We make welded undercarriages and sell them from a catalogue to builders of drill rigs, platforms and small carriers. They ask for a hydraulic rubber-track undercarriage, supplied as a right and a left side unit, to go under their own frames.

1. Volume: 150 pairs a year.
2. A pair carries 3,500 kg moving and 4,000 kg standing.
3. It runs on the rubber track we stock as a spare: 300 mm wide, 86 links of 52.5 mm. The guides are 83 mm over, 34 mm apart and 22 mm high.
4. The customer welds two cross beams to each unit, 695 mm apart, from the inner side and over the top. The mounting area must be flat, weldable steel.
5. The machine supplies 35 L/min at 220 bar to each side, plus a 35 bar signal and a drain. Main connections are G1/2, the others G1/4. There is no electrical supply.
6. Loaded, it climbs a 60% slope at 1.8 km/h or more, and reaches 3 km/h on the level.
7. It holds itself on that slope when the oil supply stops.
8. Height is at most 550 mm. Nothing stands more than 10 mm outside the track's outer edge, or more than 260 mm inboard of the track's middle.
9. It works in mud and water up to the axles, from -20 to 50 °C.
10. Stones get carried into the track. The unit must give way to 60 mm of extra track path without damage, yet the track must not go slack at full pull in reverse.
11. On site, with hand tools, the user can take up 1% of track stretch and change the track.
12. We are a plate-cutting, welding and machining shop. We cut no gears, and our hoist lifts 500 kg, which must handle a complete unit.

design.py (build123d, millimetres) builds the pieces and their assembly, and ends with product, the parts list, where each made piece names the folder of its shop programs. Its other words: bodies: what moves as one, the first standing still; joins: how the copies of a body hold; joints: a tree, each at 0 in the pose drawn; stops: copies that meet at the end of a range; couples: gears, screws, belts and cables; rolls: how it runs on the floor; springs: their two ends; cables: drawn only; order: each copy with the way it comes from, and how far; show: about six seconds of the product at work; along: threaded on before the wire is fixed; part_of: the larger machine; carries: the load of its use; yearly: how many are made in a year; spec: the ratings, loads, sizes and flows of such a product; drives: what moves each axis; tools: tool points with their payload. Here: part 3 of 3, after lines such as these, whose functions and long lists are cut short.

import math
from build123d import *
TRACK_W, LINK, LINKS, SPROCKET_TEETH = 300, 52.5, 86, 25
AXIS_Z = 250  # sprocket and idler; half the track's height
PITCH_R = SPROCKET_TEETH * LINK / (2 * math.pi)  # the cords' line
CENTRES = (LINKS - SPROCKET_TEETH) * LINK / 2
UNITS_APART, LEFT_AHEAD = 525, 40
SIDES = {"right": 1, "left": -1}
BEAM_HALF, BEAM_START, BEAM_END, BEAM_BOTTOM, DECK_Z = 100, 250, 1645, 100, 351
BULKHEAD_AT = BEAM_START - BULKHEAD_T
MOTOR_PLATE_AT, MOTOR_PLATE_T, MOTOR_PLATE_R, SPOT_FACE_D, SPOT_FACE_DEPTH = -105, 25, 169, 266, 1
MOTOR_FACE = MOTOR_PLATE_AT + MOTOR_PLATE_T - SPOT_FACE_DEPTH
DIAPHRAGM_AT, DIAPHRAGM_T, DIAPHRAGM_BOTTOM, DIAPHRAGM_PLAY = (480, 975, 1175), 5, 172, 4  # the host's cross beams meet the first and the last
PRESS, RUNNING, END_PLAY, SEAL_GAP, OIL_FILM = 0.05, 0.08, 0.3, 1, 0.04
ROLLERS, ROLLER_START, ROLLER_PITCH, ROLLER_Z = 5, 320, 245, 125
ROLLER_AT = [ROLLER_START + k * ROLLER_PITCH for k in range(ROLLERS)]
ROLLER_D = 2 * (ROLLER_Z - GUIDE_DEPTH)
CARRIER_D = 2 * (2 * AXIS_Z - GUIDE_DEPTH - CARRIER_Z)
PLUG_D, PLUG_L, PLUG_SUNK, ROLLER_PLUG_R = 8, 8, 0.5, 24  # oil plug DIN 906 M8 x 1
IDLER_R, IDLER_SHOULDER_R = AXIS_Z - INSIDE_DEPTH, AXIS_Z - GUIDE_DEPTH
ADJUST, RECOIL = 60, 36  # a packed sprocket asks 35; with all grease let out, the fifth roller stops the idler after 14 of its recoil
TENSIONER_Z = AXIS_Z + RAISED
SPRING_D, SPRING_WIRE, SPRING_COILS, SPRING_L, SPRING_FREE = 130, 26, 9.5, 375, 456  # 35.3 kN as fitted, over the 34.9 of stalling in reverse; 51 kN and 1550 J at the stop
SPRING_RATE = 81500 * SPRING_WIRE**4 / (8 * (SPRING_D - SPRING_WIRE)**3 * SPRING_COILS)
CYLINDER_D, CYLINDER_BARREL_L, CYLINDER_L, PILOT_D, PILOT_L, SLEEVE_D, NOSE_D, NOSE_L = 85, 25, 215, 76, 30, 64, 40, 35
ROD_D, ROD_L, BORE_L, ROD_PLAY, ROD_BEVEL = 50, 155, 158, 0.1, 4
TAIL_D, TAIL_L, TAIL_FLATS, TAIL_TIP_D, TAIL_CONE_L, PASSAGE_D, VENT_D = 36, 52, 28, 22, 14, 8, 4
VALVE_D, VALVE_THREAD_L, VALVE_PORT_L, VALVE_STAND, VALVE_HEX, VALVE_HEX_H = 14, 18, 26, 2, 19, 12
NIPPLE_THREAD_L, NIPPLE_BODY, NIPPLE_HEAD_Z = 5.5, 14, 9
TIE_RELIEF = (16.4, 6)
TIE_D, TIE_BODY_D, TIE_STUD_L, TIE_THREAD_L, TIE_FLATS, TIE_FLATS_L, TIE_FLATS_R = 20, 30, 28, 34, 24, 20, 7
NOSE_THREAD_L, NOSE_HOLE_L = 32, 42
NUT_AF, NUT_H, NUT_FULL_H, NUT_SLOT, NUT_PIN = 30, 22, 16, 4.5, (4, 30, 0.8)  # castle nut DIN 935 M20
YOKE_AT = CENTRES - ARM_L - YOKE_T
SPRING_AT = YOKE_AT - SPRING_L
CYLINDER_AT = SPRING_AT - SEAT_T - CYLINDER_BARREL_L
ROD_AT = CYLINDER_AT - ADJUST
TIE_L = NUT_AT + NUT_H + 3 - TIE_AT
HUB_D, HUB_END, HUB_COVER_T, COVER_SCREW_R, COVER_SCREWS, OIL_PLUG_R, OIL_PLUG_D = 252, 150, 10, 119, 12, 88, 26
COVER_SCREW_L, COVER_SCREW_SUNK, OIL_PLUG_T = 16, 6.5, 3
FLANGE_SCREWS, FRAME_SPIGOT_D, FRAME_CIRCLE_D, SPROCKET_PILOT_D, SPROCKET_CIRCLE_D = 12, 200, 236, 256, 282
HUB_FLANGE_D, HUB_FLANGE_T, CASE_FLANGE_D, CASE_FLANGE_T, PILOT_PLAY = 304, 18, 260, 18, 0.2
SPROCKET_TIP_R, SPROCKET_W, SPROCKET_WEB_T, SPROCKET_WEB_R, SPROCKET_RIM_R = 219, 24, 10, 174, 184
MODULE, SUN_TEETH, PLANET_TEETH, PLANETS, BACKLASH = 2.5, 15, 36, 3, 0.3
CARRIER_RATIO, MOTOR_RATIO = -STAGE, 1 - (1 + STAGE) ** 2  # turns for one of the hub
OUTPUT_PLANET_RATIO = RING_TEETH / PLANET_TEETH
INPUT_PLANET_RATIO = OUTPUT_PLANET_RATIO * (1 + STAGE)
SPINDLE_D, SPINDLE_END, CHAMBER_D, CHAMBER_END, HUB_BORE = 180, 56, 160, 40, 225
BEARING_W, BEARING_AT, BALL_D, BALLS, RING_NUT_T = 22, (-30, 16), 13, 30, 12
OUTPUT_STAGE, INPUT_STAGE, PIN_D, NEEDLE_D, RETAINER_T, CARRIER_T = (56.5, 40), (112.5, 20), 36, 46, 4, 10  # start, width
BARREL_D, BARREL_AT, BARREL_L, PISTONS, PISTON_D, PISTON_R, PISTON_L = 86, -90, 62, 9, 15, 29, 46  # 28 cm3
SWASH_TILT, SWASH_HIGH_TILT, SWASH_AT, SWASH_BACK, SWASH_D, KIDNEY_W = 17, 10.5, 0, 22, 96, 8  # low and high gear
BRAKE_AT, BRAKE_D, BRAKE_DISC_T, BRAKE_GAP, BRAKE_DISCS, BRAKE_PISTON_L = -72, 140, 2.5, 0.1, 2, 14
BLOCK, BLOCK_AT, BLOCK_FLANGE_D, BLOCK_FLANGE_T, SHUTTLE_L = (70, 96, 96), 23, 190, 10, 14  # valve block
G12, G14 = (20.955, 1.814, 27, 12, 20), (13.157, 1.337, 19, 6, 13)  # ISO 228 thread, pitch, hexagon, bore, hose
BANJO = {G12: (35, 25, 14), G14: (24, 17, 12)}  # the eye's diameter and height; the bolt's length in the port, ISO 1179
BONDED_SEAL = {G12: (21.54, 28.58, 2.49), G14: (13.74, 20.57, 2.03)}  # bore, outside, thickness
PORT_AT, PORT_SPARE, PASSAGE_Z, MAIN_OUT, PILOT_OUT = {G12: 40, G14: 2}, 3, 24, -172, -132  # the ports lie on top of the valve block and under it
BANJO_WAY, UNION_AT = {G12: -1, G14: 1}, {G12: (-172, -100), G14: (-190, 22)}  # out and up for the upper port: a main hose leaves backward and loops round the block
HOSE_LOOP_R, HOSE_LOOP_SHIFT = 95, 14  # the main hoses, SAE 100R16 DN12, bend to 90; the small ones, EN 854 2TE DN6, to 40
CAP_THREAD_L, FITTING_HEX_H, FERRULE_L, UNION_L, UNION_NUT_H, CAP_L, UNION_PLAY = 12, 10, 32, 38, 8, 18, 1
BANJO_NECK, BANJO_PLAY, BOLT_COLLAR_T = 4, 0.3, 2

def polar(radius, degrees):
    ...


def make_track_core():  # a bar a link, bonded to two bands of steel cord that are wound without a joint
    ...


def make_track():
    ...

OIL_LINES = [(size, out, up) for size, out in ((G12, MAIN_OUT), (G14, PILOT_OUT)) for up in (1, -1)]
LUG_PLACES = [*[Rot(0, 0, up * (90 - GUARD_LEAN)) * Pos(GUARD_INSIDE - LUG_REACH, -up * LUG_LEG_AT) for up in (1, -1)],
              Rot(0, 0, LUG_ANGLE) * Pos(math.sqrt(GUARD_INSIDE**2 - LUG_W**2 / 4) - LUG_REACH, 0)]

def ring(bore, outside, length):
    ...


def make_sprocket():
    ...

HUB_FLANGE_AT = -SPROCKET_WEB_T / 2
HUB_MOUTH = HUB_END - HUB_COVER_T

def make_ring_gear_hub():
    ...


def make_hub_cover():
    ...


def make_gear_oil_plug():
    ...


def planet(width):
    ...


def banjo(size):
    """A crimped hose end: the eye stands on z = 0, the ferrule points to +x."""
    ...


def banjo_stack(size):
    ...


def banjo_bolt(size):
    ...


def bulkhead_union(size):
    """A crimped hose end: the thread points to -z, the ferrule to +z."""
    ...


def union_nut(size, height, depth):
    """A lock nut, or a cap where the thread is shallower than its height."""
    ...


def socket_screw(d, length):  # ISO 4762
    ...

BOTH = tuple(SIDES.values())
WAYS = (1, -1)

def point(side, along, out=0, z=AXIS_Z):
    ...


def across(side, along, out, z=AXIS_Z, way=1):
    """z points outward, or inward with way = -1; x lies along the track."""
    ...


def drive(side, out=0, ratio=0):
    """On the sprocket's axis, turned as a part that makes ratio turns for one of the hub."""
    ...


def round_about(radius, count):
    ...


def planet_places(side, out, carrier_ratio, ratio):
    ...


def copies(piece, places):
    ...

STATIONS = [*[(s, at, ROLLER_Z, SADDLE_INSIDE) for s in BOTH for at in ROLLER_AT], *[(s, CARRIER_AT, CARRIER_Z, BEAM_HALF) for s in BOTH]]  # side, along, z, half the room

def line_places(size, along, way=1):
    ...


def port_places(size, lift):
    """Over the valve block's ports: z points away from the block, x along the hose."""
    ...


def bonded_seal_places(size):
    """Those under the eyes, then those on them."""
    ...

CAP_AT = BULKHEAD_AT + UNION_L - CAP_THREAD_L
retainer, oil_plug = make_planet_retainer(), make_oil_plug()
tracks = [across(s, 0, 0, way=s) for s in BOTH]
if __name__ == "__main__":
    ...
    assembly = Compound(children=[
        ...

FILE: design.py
        *copies(ring(PIN_D, NEEDLE_D - RUNNING, INPUT_STAGE[1]), [place for s in BOTH for place in planet_places(s, INPUT_STAGE[0], CARRIER_RATIO, 0)]),  # Input needle bearing
        *copies(planet(INPUT_STAGE[1]), [place for s in BOTH for place in planet_places(s, INPUT_STAGE[0], CARRIER_RATIO, INPUT_PLANET_RATIO)]),  # Input planet
        *copies(retainer, [drive(s, sum(INPUT_STAGE) + 0.5, CARRIER_RATIO) for s in BOTH]),  # Input retainer
        *copies(make_ring_gear_hub(), [drive(s, 0, 1) for s in BOTH]),  # Ring gear hub
        *copies(make_hub_cover(), [drive(s, 0, 1) for s in BOTH]),  # Hub cover
        *copies(socket_screw(6, COVER_SCREW_L), [drive(s, HUB_END - COVER_SCREW_SUNK, 1) * at for s in BOTH for at in round_about(COVER_SCREW_R, COVER_SCREWS)]),  # Hub cover screw
        *copies(make_gear_oil_plug(), [drive(s, HUB_END - OIL_PLUG_T, 1) * at for s in BOTH for at in round_about(OIL_PLUG_R, 2)]),  # Gear oil plug
        *copies(socket_screw(12, 40), [across(s, 0, MOTOR_PLATE_AT, way=-1) * at for s in BOTH for at in round_about(FRAME_CIRCLE_D / 2, FLANGE_SCREWS)]),  # Drive screw
        *copies(make_sprocket(), [drive(s, 0, 1) for s in BOTH]),  # Sprocket
        *copies(socket_screw(12, 30), [drive(s, SPROCKET_WEB_T / 2, 1) * at for s in BOTH for at in round_about(SPROCKET_CIRCLE_D / 2, FLANGE_SCREWS)]),  # Sprocket screw

        *copies(ring(*BONDED_SEAL[G12]), bonded_seal_places(G12)),  # Main bonded seal
        *copies(ring(*BONDED_SEAL[G14]), bonded_seal_places(G14)),  # Pilot bonded seal
        *copies(banjo(G12), port_places(G12, BONDED_SEAL[G12][2])),  # Main banjo
        *copies(banjo(G14), port_places(G14, BONDED_SEAL[G14][2])),  # Pilot banjo
        *copies(banjo_bolt(G12), port_places(G12, banjo_stack(G12))),  # Main banjo bolt
        *copies(banjo_bolt(G14), port_places(G14, banjo_stack(G14))),  # Pilot banjo bolt
        *copies(bulkhead_union(G12), line_places(G12, BULKHEAD_AT, -1)),  # Main bulkhead union
        *copies(bulkhead_union(G14), line_places(G14, BULKHEAD_AT, -1)),  # Pilot bulkhead union
        *copies(union_nut(G12, UNION_NUT_H, UNION_NUT_H), line_places(G12, BEAM_START)),  # Main union nut
        *copies(union_nut(G14, UNION_NUT_H, UNION_NUT_H), line_places(G14, BEAM_START)),  # Pilot union nut
        *copies(union_nut(G12, CAP_L, CAP_THREAD_L), line_places(G12, CAP_AT)),  # Main union cap
        *copies(union_nut(G14, CAP_L, CAP_THREAD_L), line_places(G14, CAP_AT)),  # Pilot union cap

        *copies(make_track(), tracks),  # Track
        *copies(make_track_core(), tracks),  # Track core
    ])


# ======== Product
def of(piece, group, count=1):
    """The names of a piece's copies in that group (a side unit, a roller), where each group has count of them."""
    return [f"{piece}-{group * count + k + 1}" for k in range(count)]


def one(piece, group):
    return of(piece, group)[0]


def thread(male, d, pitch, start, end):
    return {"male": male, "d": d, "pitch": pitch, "from": list(start), "to": list(end)}


def on_axis(male, d, pitch, start, end):
    return thread(male, d, pitch, (0, 0, start), (0, 0, end))


def tapped_circle(radius, count, d, pitch, start, end):
    spots = [polar(radius, k * 360 / count) for k in range(count)]
    return [thread(False, d, pitch, (*spot, start), (*spot, end)) for spot in spots]


def made(name, material, finish, **more):
    return {name: {"folder": name.lower().replace(" ", "_"), "material": material, "finish": finish, **more}}


def sold(name, material, finish, grams, **more):
    return {"bought": name, "material": material, "finish": finish, "grams": grams, **more}


def in_drive(material, finish, grams, **more):
    return sold(FINAL_DRIVE, material, finish, grams, **more)


S355, C45, CRMO, BRONZE, IRON, GEAR_STEEL = "structural steel S355", "steel C45", "alloy steel 42CrMo4", "phosphor bronze", "ductile iron", "case-hardening steel 16MnCr5"
NBR, BLACK, YELLOW_ZINC, BLACK_ZINC = "rubber NBR", "#222224 paint", "#c8b470 zinc steel", "#2a2a2c zinc steel"
TRACK = "rubber track 300 x 52.5 x 86, with 86 forged core bars on two bands of endless steel cord"
FINAL_DRIVE = "final drive: two-speed hydraulic axial piston motor 28 cm3, 220 bar, with planetary gearbox 45.24:1 and 130 N m spring brake"
ROLLER_FACE_SEAL, IDLER_FACE_SEAL = "metal face seal 45 x 58 x 21, NBR torics", "metal face seal 55 x 70 x 21, NBR torics"
OIL_PLUG = sold("taper screw plug DIN906 M8x1, steel, hexagon socket 4", "mild steel S235", "blackened steel", 2.5, threads=[on_axis(True, PLUG_D, 1, 0, -PLUG_L)])

pieces = {
    **{name: entry for plate in ("Outer side plate", "Inner side plate", "Top plate", "Horseshoe plate", "Chevron plate", "Carrier ear", "Cross strip", "Bulkhead", "Reaction plate",
                                 "Stiffener", "Guide rail", "Cover pad", "Motor plate", "Motor gusset", "Motor guard", "Guard lug", "Motor cover", "Access cover",
                                 "Yoke arm", "Yoke plate", "Spring seat", "Reaction rib", "Diaphragm", "Fork plate", "Roller saddle")
       for name, entry in made(plate, S355, BLACK).items()},
    **made("Bottom roller", C45, BLACK), **made("Carrier roller", C45, BLACK), **made("Roller shaft", CRMO, "steel"), **made("Carrier shaft", CRMO, "steel"),
    **made("Roller bush", BRONZE, "bronze"), **made("Roller collar", C45, BLACK),
    **made("Idler wheel", CRMO, BLACK), **made("Idler axle", CRMO, "steel"), **made("Idler bush", BRONZE, "bronze"), **made("Idler collar", C45, BLACK),
    **made("Sprocket", CRMO, BLACK), **made("Recoil spring", "spring steel", BLACK), **made("Recoil spacer", C45, "zinc steel"), **made("Piston rod", C45, "chrome"),
    **made("Grease cylinder", C45, BLACK, threads=[on_axis(False, TIE_D, 2.5, CYLINDER_L, CYLINDER_L - NOSE_THREAD_L)]),
    **made("Tie rod", CRMO, "zinc steel", threads=[on_axis(True, TIE_D, 2.5, -TIE_STUD_L, -TIE_RELIEF[1]), on_axis(True, TIE_D, 2.5, TIE_L, TIE_L - TIE_THREAD_L)]),

    "Track": sold(TRACK, "rubber NR", "#34353a rubber", 52000),
    "Track core": sold(TRACK, C45, "blackened steel", LINKS * 630 + 2 * 5200),

    "Motor case": in_drive(IRON, BLACK, 16500, threads=[*tapped_circle(FRAME_CIRCLE_D / 2, FLANGE_SCREWS, 12, 1.75, MOTOR_FACE, MOTOR_FACE + CASE_FLANGE_T),
                                                        on_axis(True, SPINDLE_D, 2, SPINDLE_END, BEARING_AT[1] + BEARING_W)]),
    "Valve block": in_drive(IRON, BLACK, 5850, threads=[thread(False, *size[:2], *[(PORT_AT[size], up * (BLOCK[1] / 2 - deep), out) for deep in (0, BANJO[size][2] + PORT_SPARE)])
                                                        for size, out, up in OIL_LINES]),
    "Ring gear hub": in_drive(IRON, BLACK, 17000, threads=[*tapped_circle(SPROCKET_CIRCLE_D / 2, FLANGE_SCREWS, 12, 1.75, HUB_FLANGE_AT, HUB_FLANGE_AT - HUB_FLANGE_T),
                                                           *tapped_circle(COVER_SCREW_R, COVER_SCREWS, 6, 1, HUB_MOUTH, HUB_MOUTH - COVER_SCREW_L)]),
    "Hub cover": in_drive(IRON, BLACK, 3400, threads=tapped_circle(OIL_PLUG_R, 2, *G12[:2], HUB_END - OIL_PLUG_T, HUB_MOUTH)),
    "Hub cover screw": {"bought": "ISO4762 M6x16", "finish": BLACK},
    "Gear oil plug": sold("collar screw plug G1/2, hexagon socket 10", C45, BLACK, 27, threads=[on_axis(True, *G12[:2], OIL_PLUG_T - HUB_COVER_T, 0)]),
    "Valve plate": in_drive(BRONZE, "bronze", 140), "Swash plate": in_drive(GEAR_STEEL, "steel", 1080), "Motor shaft": in_drive(GEAR_STEEL, "steel", 820),
    "Input sun": in_drive(GEAR_STEEL, "steel", 130), "Shift piston": in_drive(GEAR_STEEL, "steel", 53), "Shuttle ball": in_drive("bearing steel 100Cr6", "chrome", 11),
    "Large brake O-ring": in_drive(NBR, "black rubber", 2), "Small brake O-ring": in_drive(NBR, "black rubber", 2), "Hub circlip": in_drive("spring steel", "blackened steel", 200),
    "Cylinder barrel": in_drive(IRON, "steel", 1700), "Motor piston": in_drive(GEAR_STEEL, "steel", 70), "Slipper": in_drive(BRONZE, "bronze", 14),
    "Slipper retainer": in_drive(GEAR_STEEL, "blackened steel", 65), "Ball guide": in_drive(BRONZE, "bronze", 125), "Swash pivot ball": in_drive("bearing steel 100Cr6", "chrome", 11),
    "Motor shaft bearing": in_drive("bearing steel 100Cr6", "steel", 42), "Motor shaft seal": in_drive(NBR, "black rubber", 10),
    "Brake disc": in_drive("sintered bronze", "bronze", 190), "Brake plate": in_drive(C45, "steel", 195), "Brake piston": in_drive(IRON, "steel", 1100),
    "Brake spring": in_drive("spring steel", "blackened steel", 380), "Ring nut": in_drive(C45, "blackened steel", 540, threads=[on_axis(False, SPINDLE_D, 2, 0, RING_NUT_T)]),
    "Hub bearing inner ring": in_drive("bearing steel 100Cr6", "steel", 650), "Hub bearing outer ring": in_drive("bearing steel 100Cr6", "steel", 770),
    "Hub bearing balls": in_drive("bearing steel 100Cr6", "chrome", 290),
    "Hub bearing spacer": in_drive(C45, "steel", 430),
    "Hub seal ring": in_drive("cast iron", "steel", 260), "Case seal ring": in_drive("cast iron", "steel", 260), "Drive seal toric": in_drive(NBR, "black rubber", 28),
    "Output needle bearing": in_drive("bearing steel 100Cr6", "brass", 140), "Output planet": in_drive(GEAR_STEEL, "steel", 1450), "Output retainer": in_drive(C45, "blackened steel", 285),
    "Input needle bearing": in_drive("bearing steel 100Cr6", "brass", 70), "Input planet": in_drive(GEAR_STEEL, "steel", 725), "Input retainer": in_drive(C45, "blackened steel", 285),
    "Planet carrier": in_drive(GEAR_STEEL, "steel", 1900),

    "Roller seal ring": sold(ROLLER_FACE_SEAL, "cast iron", "steel", 42), "Roller seal toric": sold(ROLLER_FACE_SEAL, NBR, "black rubber", 7),
    "Idler seal ring": sold(IDLER_FACE_SEAL, "cast iron", "steel", 65), "Idler seal toric": sold(IDLER_FACE_SEAL, NBR, "black rubber", 9),
    "Roller oil plug": OIL_PLUG, "Idler oil plug": OIL_PLUG,
    "Axle O-ring": {"bought": "ORING 27x2.5", "material": NBR},
    "Axle pin": sold("spring pin 8 x 60, slotted, ISO 8752", "spring steel", "oiled spring steel", 14),
    "Nut pin": sold("spring pin 4 x 30, slotted, ISO 8752", "spring steel", "oiled spring steel", 1.8),
    "Castle nut": sold("castle nut DIN 935 M20, class 8", C45, "zinc steel", 68, threads=[on_axis(False, TIE_D, 2.5, 0, NUT_FULL_H)]),
    "Tie rod washer": {"bought": "ISO7089 M20"},
    "Rod seal": sold("U-cup for a rod of 50, 50 x 60 x 7, polyurethane, 400 bar", "TPU", "blue", 5.9),
    "Rod wiper": sold("rod wiper 50 x 60 x 7, polyurethane, pressed in", "TPU", "blue", 9),
    "Rod pin": sold("spring pin 4 x 40, slotted, ISO 8752", "spring steel", "oiled spring steel", 2.4),
    "Grease valve": sold("track adjuster grease valve M14 x 1.5, hexagon 19", C45, "zinc steel", 50, threads=[
        on_axis(True, VALVE_D, 1.5, 0, VALVE_THREAD_L - 3), on_axis(False, 10, 1, -VALVE_STAND - VALVE_HEX_H, 8 - VALVE_STAND - VALVE_HEX_H)]),
    "Grease nipple": sold("cone grease nipple M10 x 1, DIN 71412 C, angled", "zinc steel", "zinc steel", 14.2, threads=[on_axis(True, 10, 1, -NIPPLE_THREAD_L, 0)]),

    "Roller bolt": {"bought": "ISO4017 M16x35", "finish": YELLOW_ZINC}, "Roller washer": {"bought": "ISO7089 M16", "finish": YELLOW_ZINC},
    "Roller lock washer": sold("spring lock washer M16, DIN 127 B, 16.2 x 27.4 x 3.5", "zinc steel", YELLOW_ZINC, 9.2),
    "Cover bolt": {"bought": "ISO4017 M10x20", "finish": YELLOW_ZINC}, "Cover washer": {"bought": "ISO7089 M10", "finish": YELLOW_ZINC},
    "Cover lock washer": sold("spring lock washer M10, DIN 127 B, 10.2 x 18.1 x 2.2", "zinc steel", YELLOW_ZINC, 2.6),
    # Cap screws are 12.9 in black zinc flake. They, the roller bolts and the tie rod's stud go in with thread locker: M10 49, M12 110, M16 190 N m.
    "Yoke screw": {"bought": "ISO4762 M10x35", "finish": BLACK_ZINC},
    "Drive screw": {"bought": "ISO4762 M12x40", "finish": BLACK_ZINC}, "Sprocket screw": {"bought": "ISO4762 M12x30", "finish": BLACK_ZINC},
}

for line, size, name, grams in (("Main", G12, "G1/2", 100), ("Pilot", G14, "G1/4", 45)):
    pieces[f"{line} bonded seal"] = sold(f"bonded steel washer {name}, 400 bar", "zinc steel", "zinc steel", 0.04 * grams)  # its NBR lip is drawn squeezed, in one with the ring
    pieces[f"{line} banjo"] = sold(f"crimp hose fitting, banjo {name}", C45, "zinc steel", 2.1 * grams)
    pieces[f"{line} banjo bolt"] = sold(f"hollow banjo bolt {name}", C45, "zinc steel", 1.3 * grams, threads=[on_axis(True, *size[:2], -banjo_stack(size) + PORT_SPARE, -banjo_stack(size) - BANJO[size][2])])
    pieces[f"{line} bulkhead union"] = sold(f"crimp hose fitting, bulkhead {name}", C45, "zinc steel", 2.2 * grams, threads=[on_axis(True, *size[:2], 0, -UNION_L)])
    pieces[f"{line} union nut"] = sold(f"bulkhead lock nut {name}", C45, "zinc steel", 0.2 * grams, threads=[on_axis(False, *size[:2], 0, UNION_NUT_H)])
    pieces[f"{line} union cap"] = sold(f"blanking cap nut {name}", C45, "zinc steel", 0.6 * grams, threads=[on_axis(False, *size[:2], 0, CAP_THREAD_L)])

MOVING_KG, STANDING_KG, LOSSLESS_N_M = 3500, 4000, 4400  # payloads of the pair; one drive's torque at 220 bar before losses, which the frame is sized for
TRACK_PULL = round(1000 * LOSSLESS_N_M / PITCH_R)
BLOW = round(SPRING_RATE * (SPRING_FREE - SPRING_L + RECOIL))  # drives the idler back to its stop
GREASE_BAR = round(10 * BLOW / (math.pi * ROD_D**2 / 4))
FORWARD, BACK, UP, DOWN, ROLLING = [0, 1, 0], [0, -1, 0], [0, 0, 1], [0, 0, -1], [-1, 0, 0]  # a wheel that turns about ROLLING runs forward
bodies, joints, joins, couples, stops, springs, drives, cables, order = {"frame": []}, [], [], [], [], [], [], [], []


def hinge(name, on, at, copies):
    bodies[name] = copies
    joints.append({"name": name, "type": "hinge", "on": on, "moves": name, "at": at, "axis": ROLLING})


def put(copies, way=None, travel=None, **more):
    return {"put": copies if isinstance(copies, list) else [copies], **({"from": way, "travel": travel} if way else {}), **more}


def seal_halves(kind, group, groups):
    """Rings and torics of a wheel's face seals: those that turn, and those that stand."""
    return [of(f"{kind} seal {part}", half * groups + group, 2) for half in (0, 1) for part in ("ring", "toric")]


def gripped(rings, torics, housings):
    return [[toric, other, "press"] for toric, *others in zip(torics, rings, housings) for other in others]


def both_ends(side, travel, *pairs):
    """The steps that put one copy of each pair from outside, and the other from inside."""
    return [put([pair[k] for pair in pairs], [side * way, 0, 0], travel) for k, way in enumerate(WAYS)]


def sealed_collars(wheel, side, collars, rings, torics):
    """Each collar has its half of the face seal snapped in behind the lip before it is pressed on."""
    for k, way in enumerate(WAYS):
        order.append({"group": f"{wheel} collar {k + 1}", "steps": [put(collars[k]), put([rings[k], torics[k]], [-side * way, 0, 0], 20)]})
    return [f"@{wheel} collar {k + 1}" for k in range(len(WAYS))]


def hose_way(side, size, out, up):
    """From the banjo to the union, straight for one diameter behind each ferrule. The two main hoses pass each other behind the valve block."""
    way, high, (union_out, union_up) = BANJO_WAY[size], (BLOCK[1] + banjo_stack(size)) / 2, UNION_AT[size]
    start, end = PORT_AT[size] + way * (BANJO[size][0] / 2 + BANJO_NECK + FERRULE_L), BULKHEAD_AT - FITTING_HEX_H - FERRULE_L
    spots = [(start + way * run, out, high, way, 0, 0) for run in (0, size[4])]
    for turn in range(30, 181, 30) if way < 0 else ():
        (rise, back), (slope, aside) = polar(1, turn), polar(1, min(turn, 90))
        spots.append((spots[1][0] - HOSE_LOOP_R * back, out + up * HOSE_LOOP_SHIFT * aside**2, high - HOSE_LOOP_R * (1 - rise), -rise, 2 * slope * aside * HOSE_LOOP_SHIFT / HOSE_LOOP_R, -back))
    spots += [(end - run, union_out, union_up, 1, 0, 0) for run in (size[4], 0)]
    return [["frame", point(side, along, at, AXIS_Z + up * z), [side * up * drift, ahead, up * climb]] for along, at, z, ahead, drift, climb in spots]


for k, (side, at, z, half) in enumerate(STATIONS):
    unit, bottom = list(SIDES)[BOTH.index(side)], z == ROLLER_Z
    name = f"{unit} roller {ROLLER_AT.index(at) + 1}" if bottom else f"{unit} carrier roller"
    wheel, shaft = (one("Bottom roller", k), one("Roller shaft", k)) if bottom else (one("Carrier roller", BOTH.index(side)), one("Carrier shaft", BOTH.index(side)))
    bushes, collars, plugs = [of(piece, k, 2) for piece in ("Roller bush", "Roller collar", "Roller oil plug")]
    seals = seal_halves("Roller", k, len(STATIONS))
    hinge(name, "frame", point(side, at, 0, z), [wheel, *bushes, *seals[0], *seals[1]])
    couples.append({"follows": name, "drive": f"{unit} sprocket", "ratio": 2 * PITCH_R / (ROLLER_D if bottom else CARRIER_D),
                    "between": [wheel, one("Sprocket", BOTH.index(side))], "belt": one("Track", BOTH.index(side))})
    joins += [[part, wheel, "press"] for part in bushes] + [[part, shaft, "press"] for part in collars] + gripped(*seals[:2], [wheel, wheel]) + gripped(*seals[2:], collars)
    cups = sealed_collars(name, side, collars, *seals[2:])
    order.append({"group": name, "steps": [put(wheel), *both_ends(side, 60, bushes), put(shaft, [side, 0, 0], 200), *both_ends(side, 50, *seals[:2]),
                                           *both_ends(side, 60, cups), *both_ends(side, 20, plugs)]})

for i, (unit, side) in enumerate(SIDES.items()):
    outward, inward = [side, 0, 0], [-side, 0, 0]

    def a(piece):
        return one(piece, i)

    def every(*counted):
        return [copy for piece, count in counted for copy in of(piece, i, count)]

    # The final drive: motor shaft, first sun, first planets, carrier with the second sun, second planets, hub, sprocket
    sprocket, motor, carrier = f"{unit} sprocket", f"{unit} motor", f"{unit} planet carrier"
    seals = [[a("Hub seal ring")], [a("Drive seal toric")], [a("Case seal ring")], [one("Drive seal toric", len(SIDES) + i)]]
    in_hub = every(("Ring gear hub", 1), ("Hub cover", 1), ("Hub bearing outer ring", 2), ("Hub circlip", 2)) + seals[0] + seals[1]
    in_motor = every(("Motor shaft", 1), ("Input sun", 1), ("Cylinder barrel", 1), ("Motor piston", PISTONS), ("Slipper", PISTONS), ("Slipper retainer", 1), ("Ball guide", 1), ("Brake disc", BRAKE_DISCS))
    in_carrier = every(("Planet carrier", 1), ("Input needle bearing", PLANETS), ("Input retainer", 1))
    in_case = every(("Motor case", 1), ("Valve block", 1), ("Valve plate", 1), ("Swash plate", 1), ("Swash pivot ball", 2), ("Motor shaft bearing", 2), ("Motor shaft seal", 1), ("Brake plate", 1),
                    ("Brake piston", 1), ("Brake spring", 1), ("Hub bearing inner ring", 2), ("Hub bearing balls", 2), ("Hub bearing spacer", 1), ("Ring nut", 1),
                    ("Shift piston", 1), ("Shuttle ball", 1), ("Large brake O-ring", 1), ("Small brake O-ring", 1), ("Output needle bearing", PLANETS), ("Output retainer", 1)) + seals[2] + seals[3]
    hinge(sprocket, "frame", point(side, 0), in_hub + every(("Hub cover screw", COVER_SCREWS), ("Gear oil plug", 2), ("Sprocket", 1), ("Sprocket screw", FLANGE_SCREWS)))
    hinge(motor, "frame", point(side, 0, SWASH_BACK), in_motor)
    hinge(carrier, "frame", point(side, 0, sum(OUTPUT_STAGE)), in_carrier)
    couples.append({"follows": motor, "drive": sprocket, "ratio": MOTOR_RATIO, "between": [a("Motor shaft"), a("Hub cover")], "unit": True})
    for stage, on, (start, width), turns, ratio in (("Output", "frame", OUTPUT_STAGE, 0, OUTPUT_PLANET_RATIO), ("Input", carrier, INPUT_STAGE, CARRIER_RATIO, INPUT_PLANET_RATIO)):
        for k, (gear, place) in enumerate(zip(of(f"{stage} planet", i, PLANETS), planet_places(side, start + width / 2, turns, ratio))):
            name = f"{unit} {stage.lower()} planet {k + 1}"
            hinge(name, on, list(place.position), [gear])
            couples.append({"follows": name, "drive": sprocket, "ratio": ratio, "between": [gear, a("Ring gear hub")], "unit": True})
    couples.append({"follows": carrier, "drive": f"{unit} output planet 1", "ratio": CARRIER_RATIO / OUTPUT_PLANET_RATIO,
                    "between": [a("Planet carrier"), of("Output planet", i, PLANETS)[0]], "unit": True})
    joins += [[a("Output retainer"), a("Motor case"), "press"], [a("Input retainer"), a("Planet carrier"), "press"]]
    joins += gripped(*seals[:2], [a("Ring gear hub")]) + gripped(*seals[2:], [a("Motor case")])
    # On a 60 % grade a side pulls 12 kN of its 17, and the brake holds 2.6 times the load.
    # On 35 L/min at 220 bar (12.8 kW), with 83 % of the lossless torque and 96 % of the flow: 2.1 km/h in low gear, 3.5 km/h in high
    drives.append({"joint": sprocket, "by": [a("Motor case"), a("Motor shaft")], "rated": 3550, "peak": 3650, "speed": 160, "brake": True,
                   "high_gear": {"rated": 2150, "peak": 2200, "speed": 264}})

    # The tensioner: grease pushes the cylinder, the cylinder the spring, the spring the yoke, and the idler stops on the track
    adjuster, recoil, idler = f"{unit} adjuster", f"{unit} recoil", f"{unit} idler"
    bushes, o_rings, collars, plugs, arms, pins = [of(piece, i, 2) for piece in ("Idler bush", "Axle O-ring", "Idler collar", "Idler oil plug", "Yoke arm", "Axle pin")]
    seals = seal_halves("Idler", i, len(SIDES))
    bodies[adjuster] = [a(piece) for piece in ("Grease cylinder", "Rod seal", "Rod wiper", "Spring seat", "Tie rod", "Tie rod washer", "Castle nut", "Nut pin")]
    bodies[recoil] = [a("Yoke plate"), a("Recoil spacer"), a("Idler axle"), *of("Yoke screw", i, 4), *arms, *pins, *collars, *plugs, *seals[2], *seals[3], *o_rings]
    # Trapped grease holds the adjuster. Rod and rails let it follow a stretched track 30 further; the range ends on a new track
    joints.append({"name": adjuster, "type": "slide", "on": "frame", "moves": adjuster, "at": point(side, CYLINDER_AT, z=TENSIONER_Z), "axis": FORWARD, "range": [-ADJUST, 0], "holds_by": "load"})
    joints.append({"name": recoil, "type": "slide", "on": adjuster, "moves": recoil, "at": point(side, YOKE_AT, z=TENSIONER_Z), "axis": FORWARD, "range": [-RECOIL, 0]})
    hinge(idler, recoil, point(side, CENTRES), [a("Idler wheel"), *bushes, *seals[0], *seals[1]])
    couples.append({"follows": idler, "drive": sprocket, "between": [a("Idler wheel"), a("Sprocket")], "belt": a("Track core")})
    stops += [{"joint": adjuster, "at": -ADJUST, "between": [a("Grease cylinder"), a("Reaction plate")]}, {"joint": adjuster, "at": 0, "between": [a("Idler wheel"), a("Track core")]},
              {"joint": recoil, "at": -RECOIL, "between": [a("Recoil spacer"), a("Tie rod")]}, {"joint": recoil, "at": 0, "between": [a("Yoke plate"), a("Tie rod washer")]}]
    springs.append({"copy": a("Recoil spring"), "from": [adjuster, point(side, SPRING_AT, z=TENSIONER_Z)], "to": [recoil, point(side, YOKE_AT, z=TENSIONER_Z)]})
    joins += [[part, a("Idler wheel"), "press"] for part in bushes] + [[part, a("Idler axle"), "press"] for part in collars + pins]
    joins += [[*pair, "press"] for pair in zip(pins, arms)] + gripped(*seals[:2], 2 * [a("Idler wheel")]) + gripped(*seals[2:], collars)
    joins += [[a("Recoil spacer"), a("Yoke plate"), "press"], [a("Nut pin"), a("Tie rod"), "press"], [a("Rod pin"), a("Piston rod"), "press"], [a("Rod wiper"), a("Grease cylinder"), "press"]]

    # A dummy yoke holds rails and walls to their gaps, and the motor plate stays bolted to a thick dummy flange until its welds are cold.
    walls, rails, chevrons, ears = [a("Outer side plate"), a("Inner side plate")], of("Guide rail", i, 4), of("Chevron plate", i, 2), of("Carrier ear", i, 2)
    strips, lugs, ribs, gussets, pads = of("Cross strip", i, 2), of("Guard lug", i, len(LUG_PLACES)), of("Reaction rib", i, 2), of("Motor gusset", i, 2), of("Cover pad", i, 2)
    diaphragms, stiffener, fork = of("Diaphragm", i, len(DIAPHRAGM_AT)), a("Stiffener"), a("Fork plate")
    for k, wall in enumerate(walls):
        fittings = rails[2 * k:2 * k + 2] + of("Roller saddle", 2 * i + k, ROLLERS)
        joins += [[part, wall, "weld"] for part in (*fittings, chevrons[k], ears[k], stiffener, *diaphragms, fork, a("Reaction plate"), a("Top plate"), a("Bulkhead"))]
        joins += [[strip, ears[k], "weld"] for strip in strips] + [[rails[2 * k + 1], fork, "weld"]]
        order.append({"group": f"{unit} wall {k + 1}", "steps": [put(wall), put(fittings, (inward, outward)[k], 40), put(chevrons[k], (outward, inward)[k], 20)]})
    order[-2]["steps"].append(put(pads, inward, 20))
    order.append({"group": f"{unit} cross wall", "steps": [put(a("Reaction plate")), put(ribs, BACK, 20)]})
    joins += [[part, a("Top plate"), "weld"] for part in (*strips, *diaphragms, a("Horseshoe plate"), a("Reaction plate"), a("Bulkhead"))] + [[lug, a("Motor guard"), "weld"] for lug in lugs]
    joins += [[rib, a("Reaction plate"), "weld"] for rib in ribs] + [[stiffener, a("Bulkhead"), "weld"], [fork, diaphragms[-1], "weld"]] + [[pad, walls[0], "weld"] for pad in pads]
    joins += [[gusset, a(plate), "weld"] for gusset in gussets for plate in ("Motor plate", "Bulkhead")]
    joins += [[a("Motor plate"), a("Bulkhead"), "weld"], [a("Motor guard"), a("Motor plate"), "weld"], [a("Motor guard"), a("Bulkhead"), "weld"]]

    cups = sealed_collars(idler, side, collars, *seals[2:])
    order.append({"group": idler, "steps": [
        put(a("Idler wheel")), *both_ends(side, 60, bushes), put(a("Idler axle"), outward, 200), *both_ends(side, 60, o_rings), *both_ends(side, 60, *seals[:2]),
        *both_ends(side, 60, cups), *both_ends(side, 20, plugs), *both_ends(side, 40, arms), put(pins, UP, 80)]})
    order.append({"group": f"{unit} tensioner", "steps": [  # the spring is pressed to its length under a guard before the nut goes on
        put(a("Grease cylinder")), put(a("Rod seal"), BACK, 40), put(a("Rod wiper"), BACK, 20), put(a("Piston rod"), BACK, 120), put(a("Grease valve"), BACK, 40),
        put(a("Tie rod"), FORWARD, 40), put(a("Spring seat"), FORWARD, 380), put(a("Recoil spring"), FORWARD, 360),
        put(f"@{unit} spring holder", FORWARD, 100), put(a("Tie rod washer"), FORWARD, 40), put(a("Castle nut"), FORWARD, 40), put(a("Nut pin"), UP, 80),
        put(f"@{idler}", FORWARD, 60), put(of("Yoke screw", i, 4), BACK, 50)]})
    order.insert(-1, {"group": f"{unit} spring holder", "steps": [put(a("Yoke plate")), put(a("Recoil spacer"), BACK, 40)]})

    order.append({"group": f"{unit} final drive", "steps": [  # its maker does this; 0.6 L of 80W-90 goes in before the plugs
        put(in_case + in_hub + in_motor + in_carrier + every(("Output planet", PLANETS), ("Input planet", PLANETS))),
        put(of("Hub cover screw", i, COVER_SCREWS), outward, 30), put(of("Gear oil plug", i, 2), outward, 20)]})

    stations = [k for k, station in enumerate(STATIONS) if station[0] == side]
    roller_fasteners = [step for piece in ("Roller washer", "Roller lock washer", "Roller bolt") for step in both_ends(side, 50, *[of(piece, k, 2) for k in stations])]
    cover_fasteners = [put(of(piece, i, 5)[part], way, 30) for piece in ("Cover washer", "Cover lock washer", "Cover bolt") for part, way in ((slice(2), outward), (slice(2, 5), inward))]
    hoses = []  # each comes crimped: its union goes through the bulkhead while its eye slides over the port
    for line in ("Pilot", "Main"):
        for k, up in enumerate(WAYS):
            eye, bolt, union, nut, cap = [of(f"{line} {piece}", i, 2)[k] for piece in ("banjo", "banjo bolt", "bulkhead union", "union nut", "union cap")]
            under, over = [of(f"{line} bonded seal", layer * len(SIDES) + i, 2)[k] for layer in (0, 1)]
            past_lug = [[0, 0, up * 25]] * (line == "Main")
            hoses += [put(copy, path=[*moves, [-side * 120, 0, 0]]) for copy, *moves in (
                ([eye, union], [0, -UNION_L - 50, 0], *past_lug), (nut, [0, 30, 0]), (under, [0, -5, 0]), (over, [0, 0, up * 5]), (bolt, [0, 0, up * 48]), (cap, [0, 20, 0]))]
    order.append({"group": f"{unit} unit", "steps": [
        put(f"@{unit} wall 2"), put(f"@{unit} cross wall", outward, 30), put([stiffener, *diaphragms], outward, 30), put(f"@{unit} wall 1", outward, 60), put(a("Top plate"), UP, 30),
        put(fork, FORWARD, 480), put(a("Bulkhead"), BACK, 30), put(a("Horseshoe plate"), UP, 30), put(strips, UP, 50), *both_ends(side, 30, ears), put(a("Motor plate"), BACK, 30), put(gussets, outward, 80),
        put(a("Motor guard"), inward, 150), put(lugs, inward, 30),
        *[put(f"@{unit} roller {k + 1}", DOWN, 120) for k in range(ROLLERS)], put(f"@{unit} carrier roller", UP, 100), *roller_fasteners,
        put(f"@{unit} tensioner", FORWARD, 900), put(a("Rod pin"), outward, 150), put(a("Grease nipple"), path=[[0, -10, 0], [side * 150, 0, 0]]),
        put(f"@{unit} final drive", outward, 320), put(of("Drive screw", i, FLANGE_SCREWS), inward, 50), put(a("Sprocket"), outward, 180), put(of("Sprocket screw", i, FLANGE_SCREWS), outward, 50), *hoses,
        put([a("Track"), a("Track core")], in_place="wound"),  # it is endless, and is levered on with the idler run back
        put(a("Access cover"), outward, 30), put(a("Motor cover"), inward, 30), *cover_fasteners]})

    # Supply, from the host, a side: main lines A and B, 35 L/min at 220 bar, DN12, to the counterbalance valve and, by the shuttle ball, the brake;
    # case drain to tank, under 3 bar, DN6; speed shift, 35 bar, DN6. The host's stop button centres its valves, and the brake closes. There are no electrics.
    cables += [{"d": size[4], "finish": "black rubber", "through": hose_way(side, size, out, up)} for size, out, up in OIL_LINES]

order += [put("@right unit"), put("@left unit", [-1, 0, 0], 100)]

product = {
    "name": "Rubber-track undercarriage, pair of hydraulic side units",
    "yearly": 150,
    "part_of": "tracked carrier, whose frame is welded between the two beams",  # two cross beams, each to the inner side plate and right across the top plate
    "pieces": pieces, "bodies": bodies, "joins": joins, "joints": joints, "stops": stops, "couples": couples, "springs": springs, "drives": drives, "cables": cables, "order": order,
    "rolls": {"along": FORWARD, "wheels": []},
    "show": [{"move": {"roll": SPROCKET_TEETH * LINK, "right sprocket": 360, "left sprocket": 360}, "seconds": 2.3},
             {"move": {"right sprocket": 540, "left sprocket": 180}, "seconds": 1.5},
             {"move": {"right recoil": -RECOIL, "left recoil": -RECOIL}, "seconds": 0.5}, {"move": {"right recoil": 0, "left recoil": 0}, "seconds": 0.5},
             {"move": {"right adjuster": -ADJUST, "left adjuster": -ADJUST}, "seconds": 0.8}, {"move": {"right adjuster": 0, "left adjuster": 0}, "seconds": 0.8}],
    "tools": [{"on": one("Inner side plate", i), "at": point(side, CENTRES / 2, -BEAM_HALF), "payload_kg": MOVING_KG / 2} for i, side in enumerate(BOTH)],
    "carries": [{"on": ["Inner side plate-1", "Inner side plate-2"], "newtons": STANDING_KG * 9.81}],
    "spec": {"grams": 670000,
             "size": [CENTRES + 2 * AXIS_Z + LEFT_AHEAD, UNITS_APART + TRACK_W, 2 * AXIS_Z], "use": "vehicle, outdoor", "celsius": [-20, 50],
             "loads": [{"in": "Grease cylinder-1", "bar": GREASE_BAR},
                       {"on": "Sprocket-1", "newtons": TRACK_PULL, "way": FORWARD, "at": point(1, 0, 0, AXIS_Z - PITCH_R)},
                       {"on": "Idler wheel-1", "newtons": BLOW, "way": BACK, "at": point(1, CENTRES + IDLER_R)}],
             "mates": [["Main bulkhead union-1", "G1/2"], ["Pilot bulkhead union-1", "G1/4"]],
             "flows": [{"of": "grease", "bar": GREASE_BAR, "in": point(side, ROD_AT - TAIL_L - VALVE_STAND - VALVE_HEX_H + 2, z=TENSIONER_Z),
                        "out": point(side, CYLINDER_AT + BORE_L - 5, z=TENSIONER_Z), "bore": 2} for side in BOTH]},
}
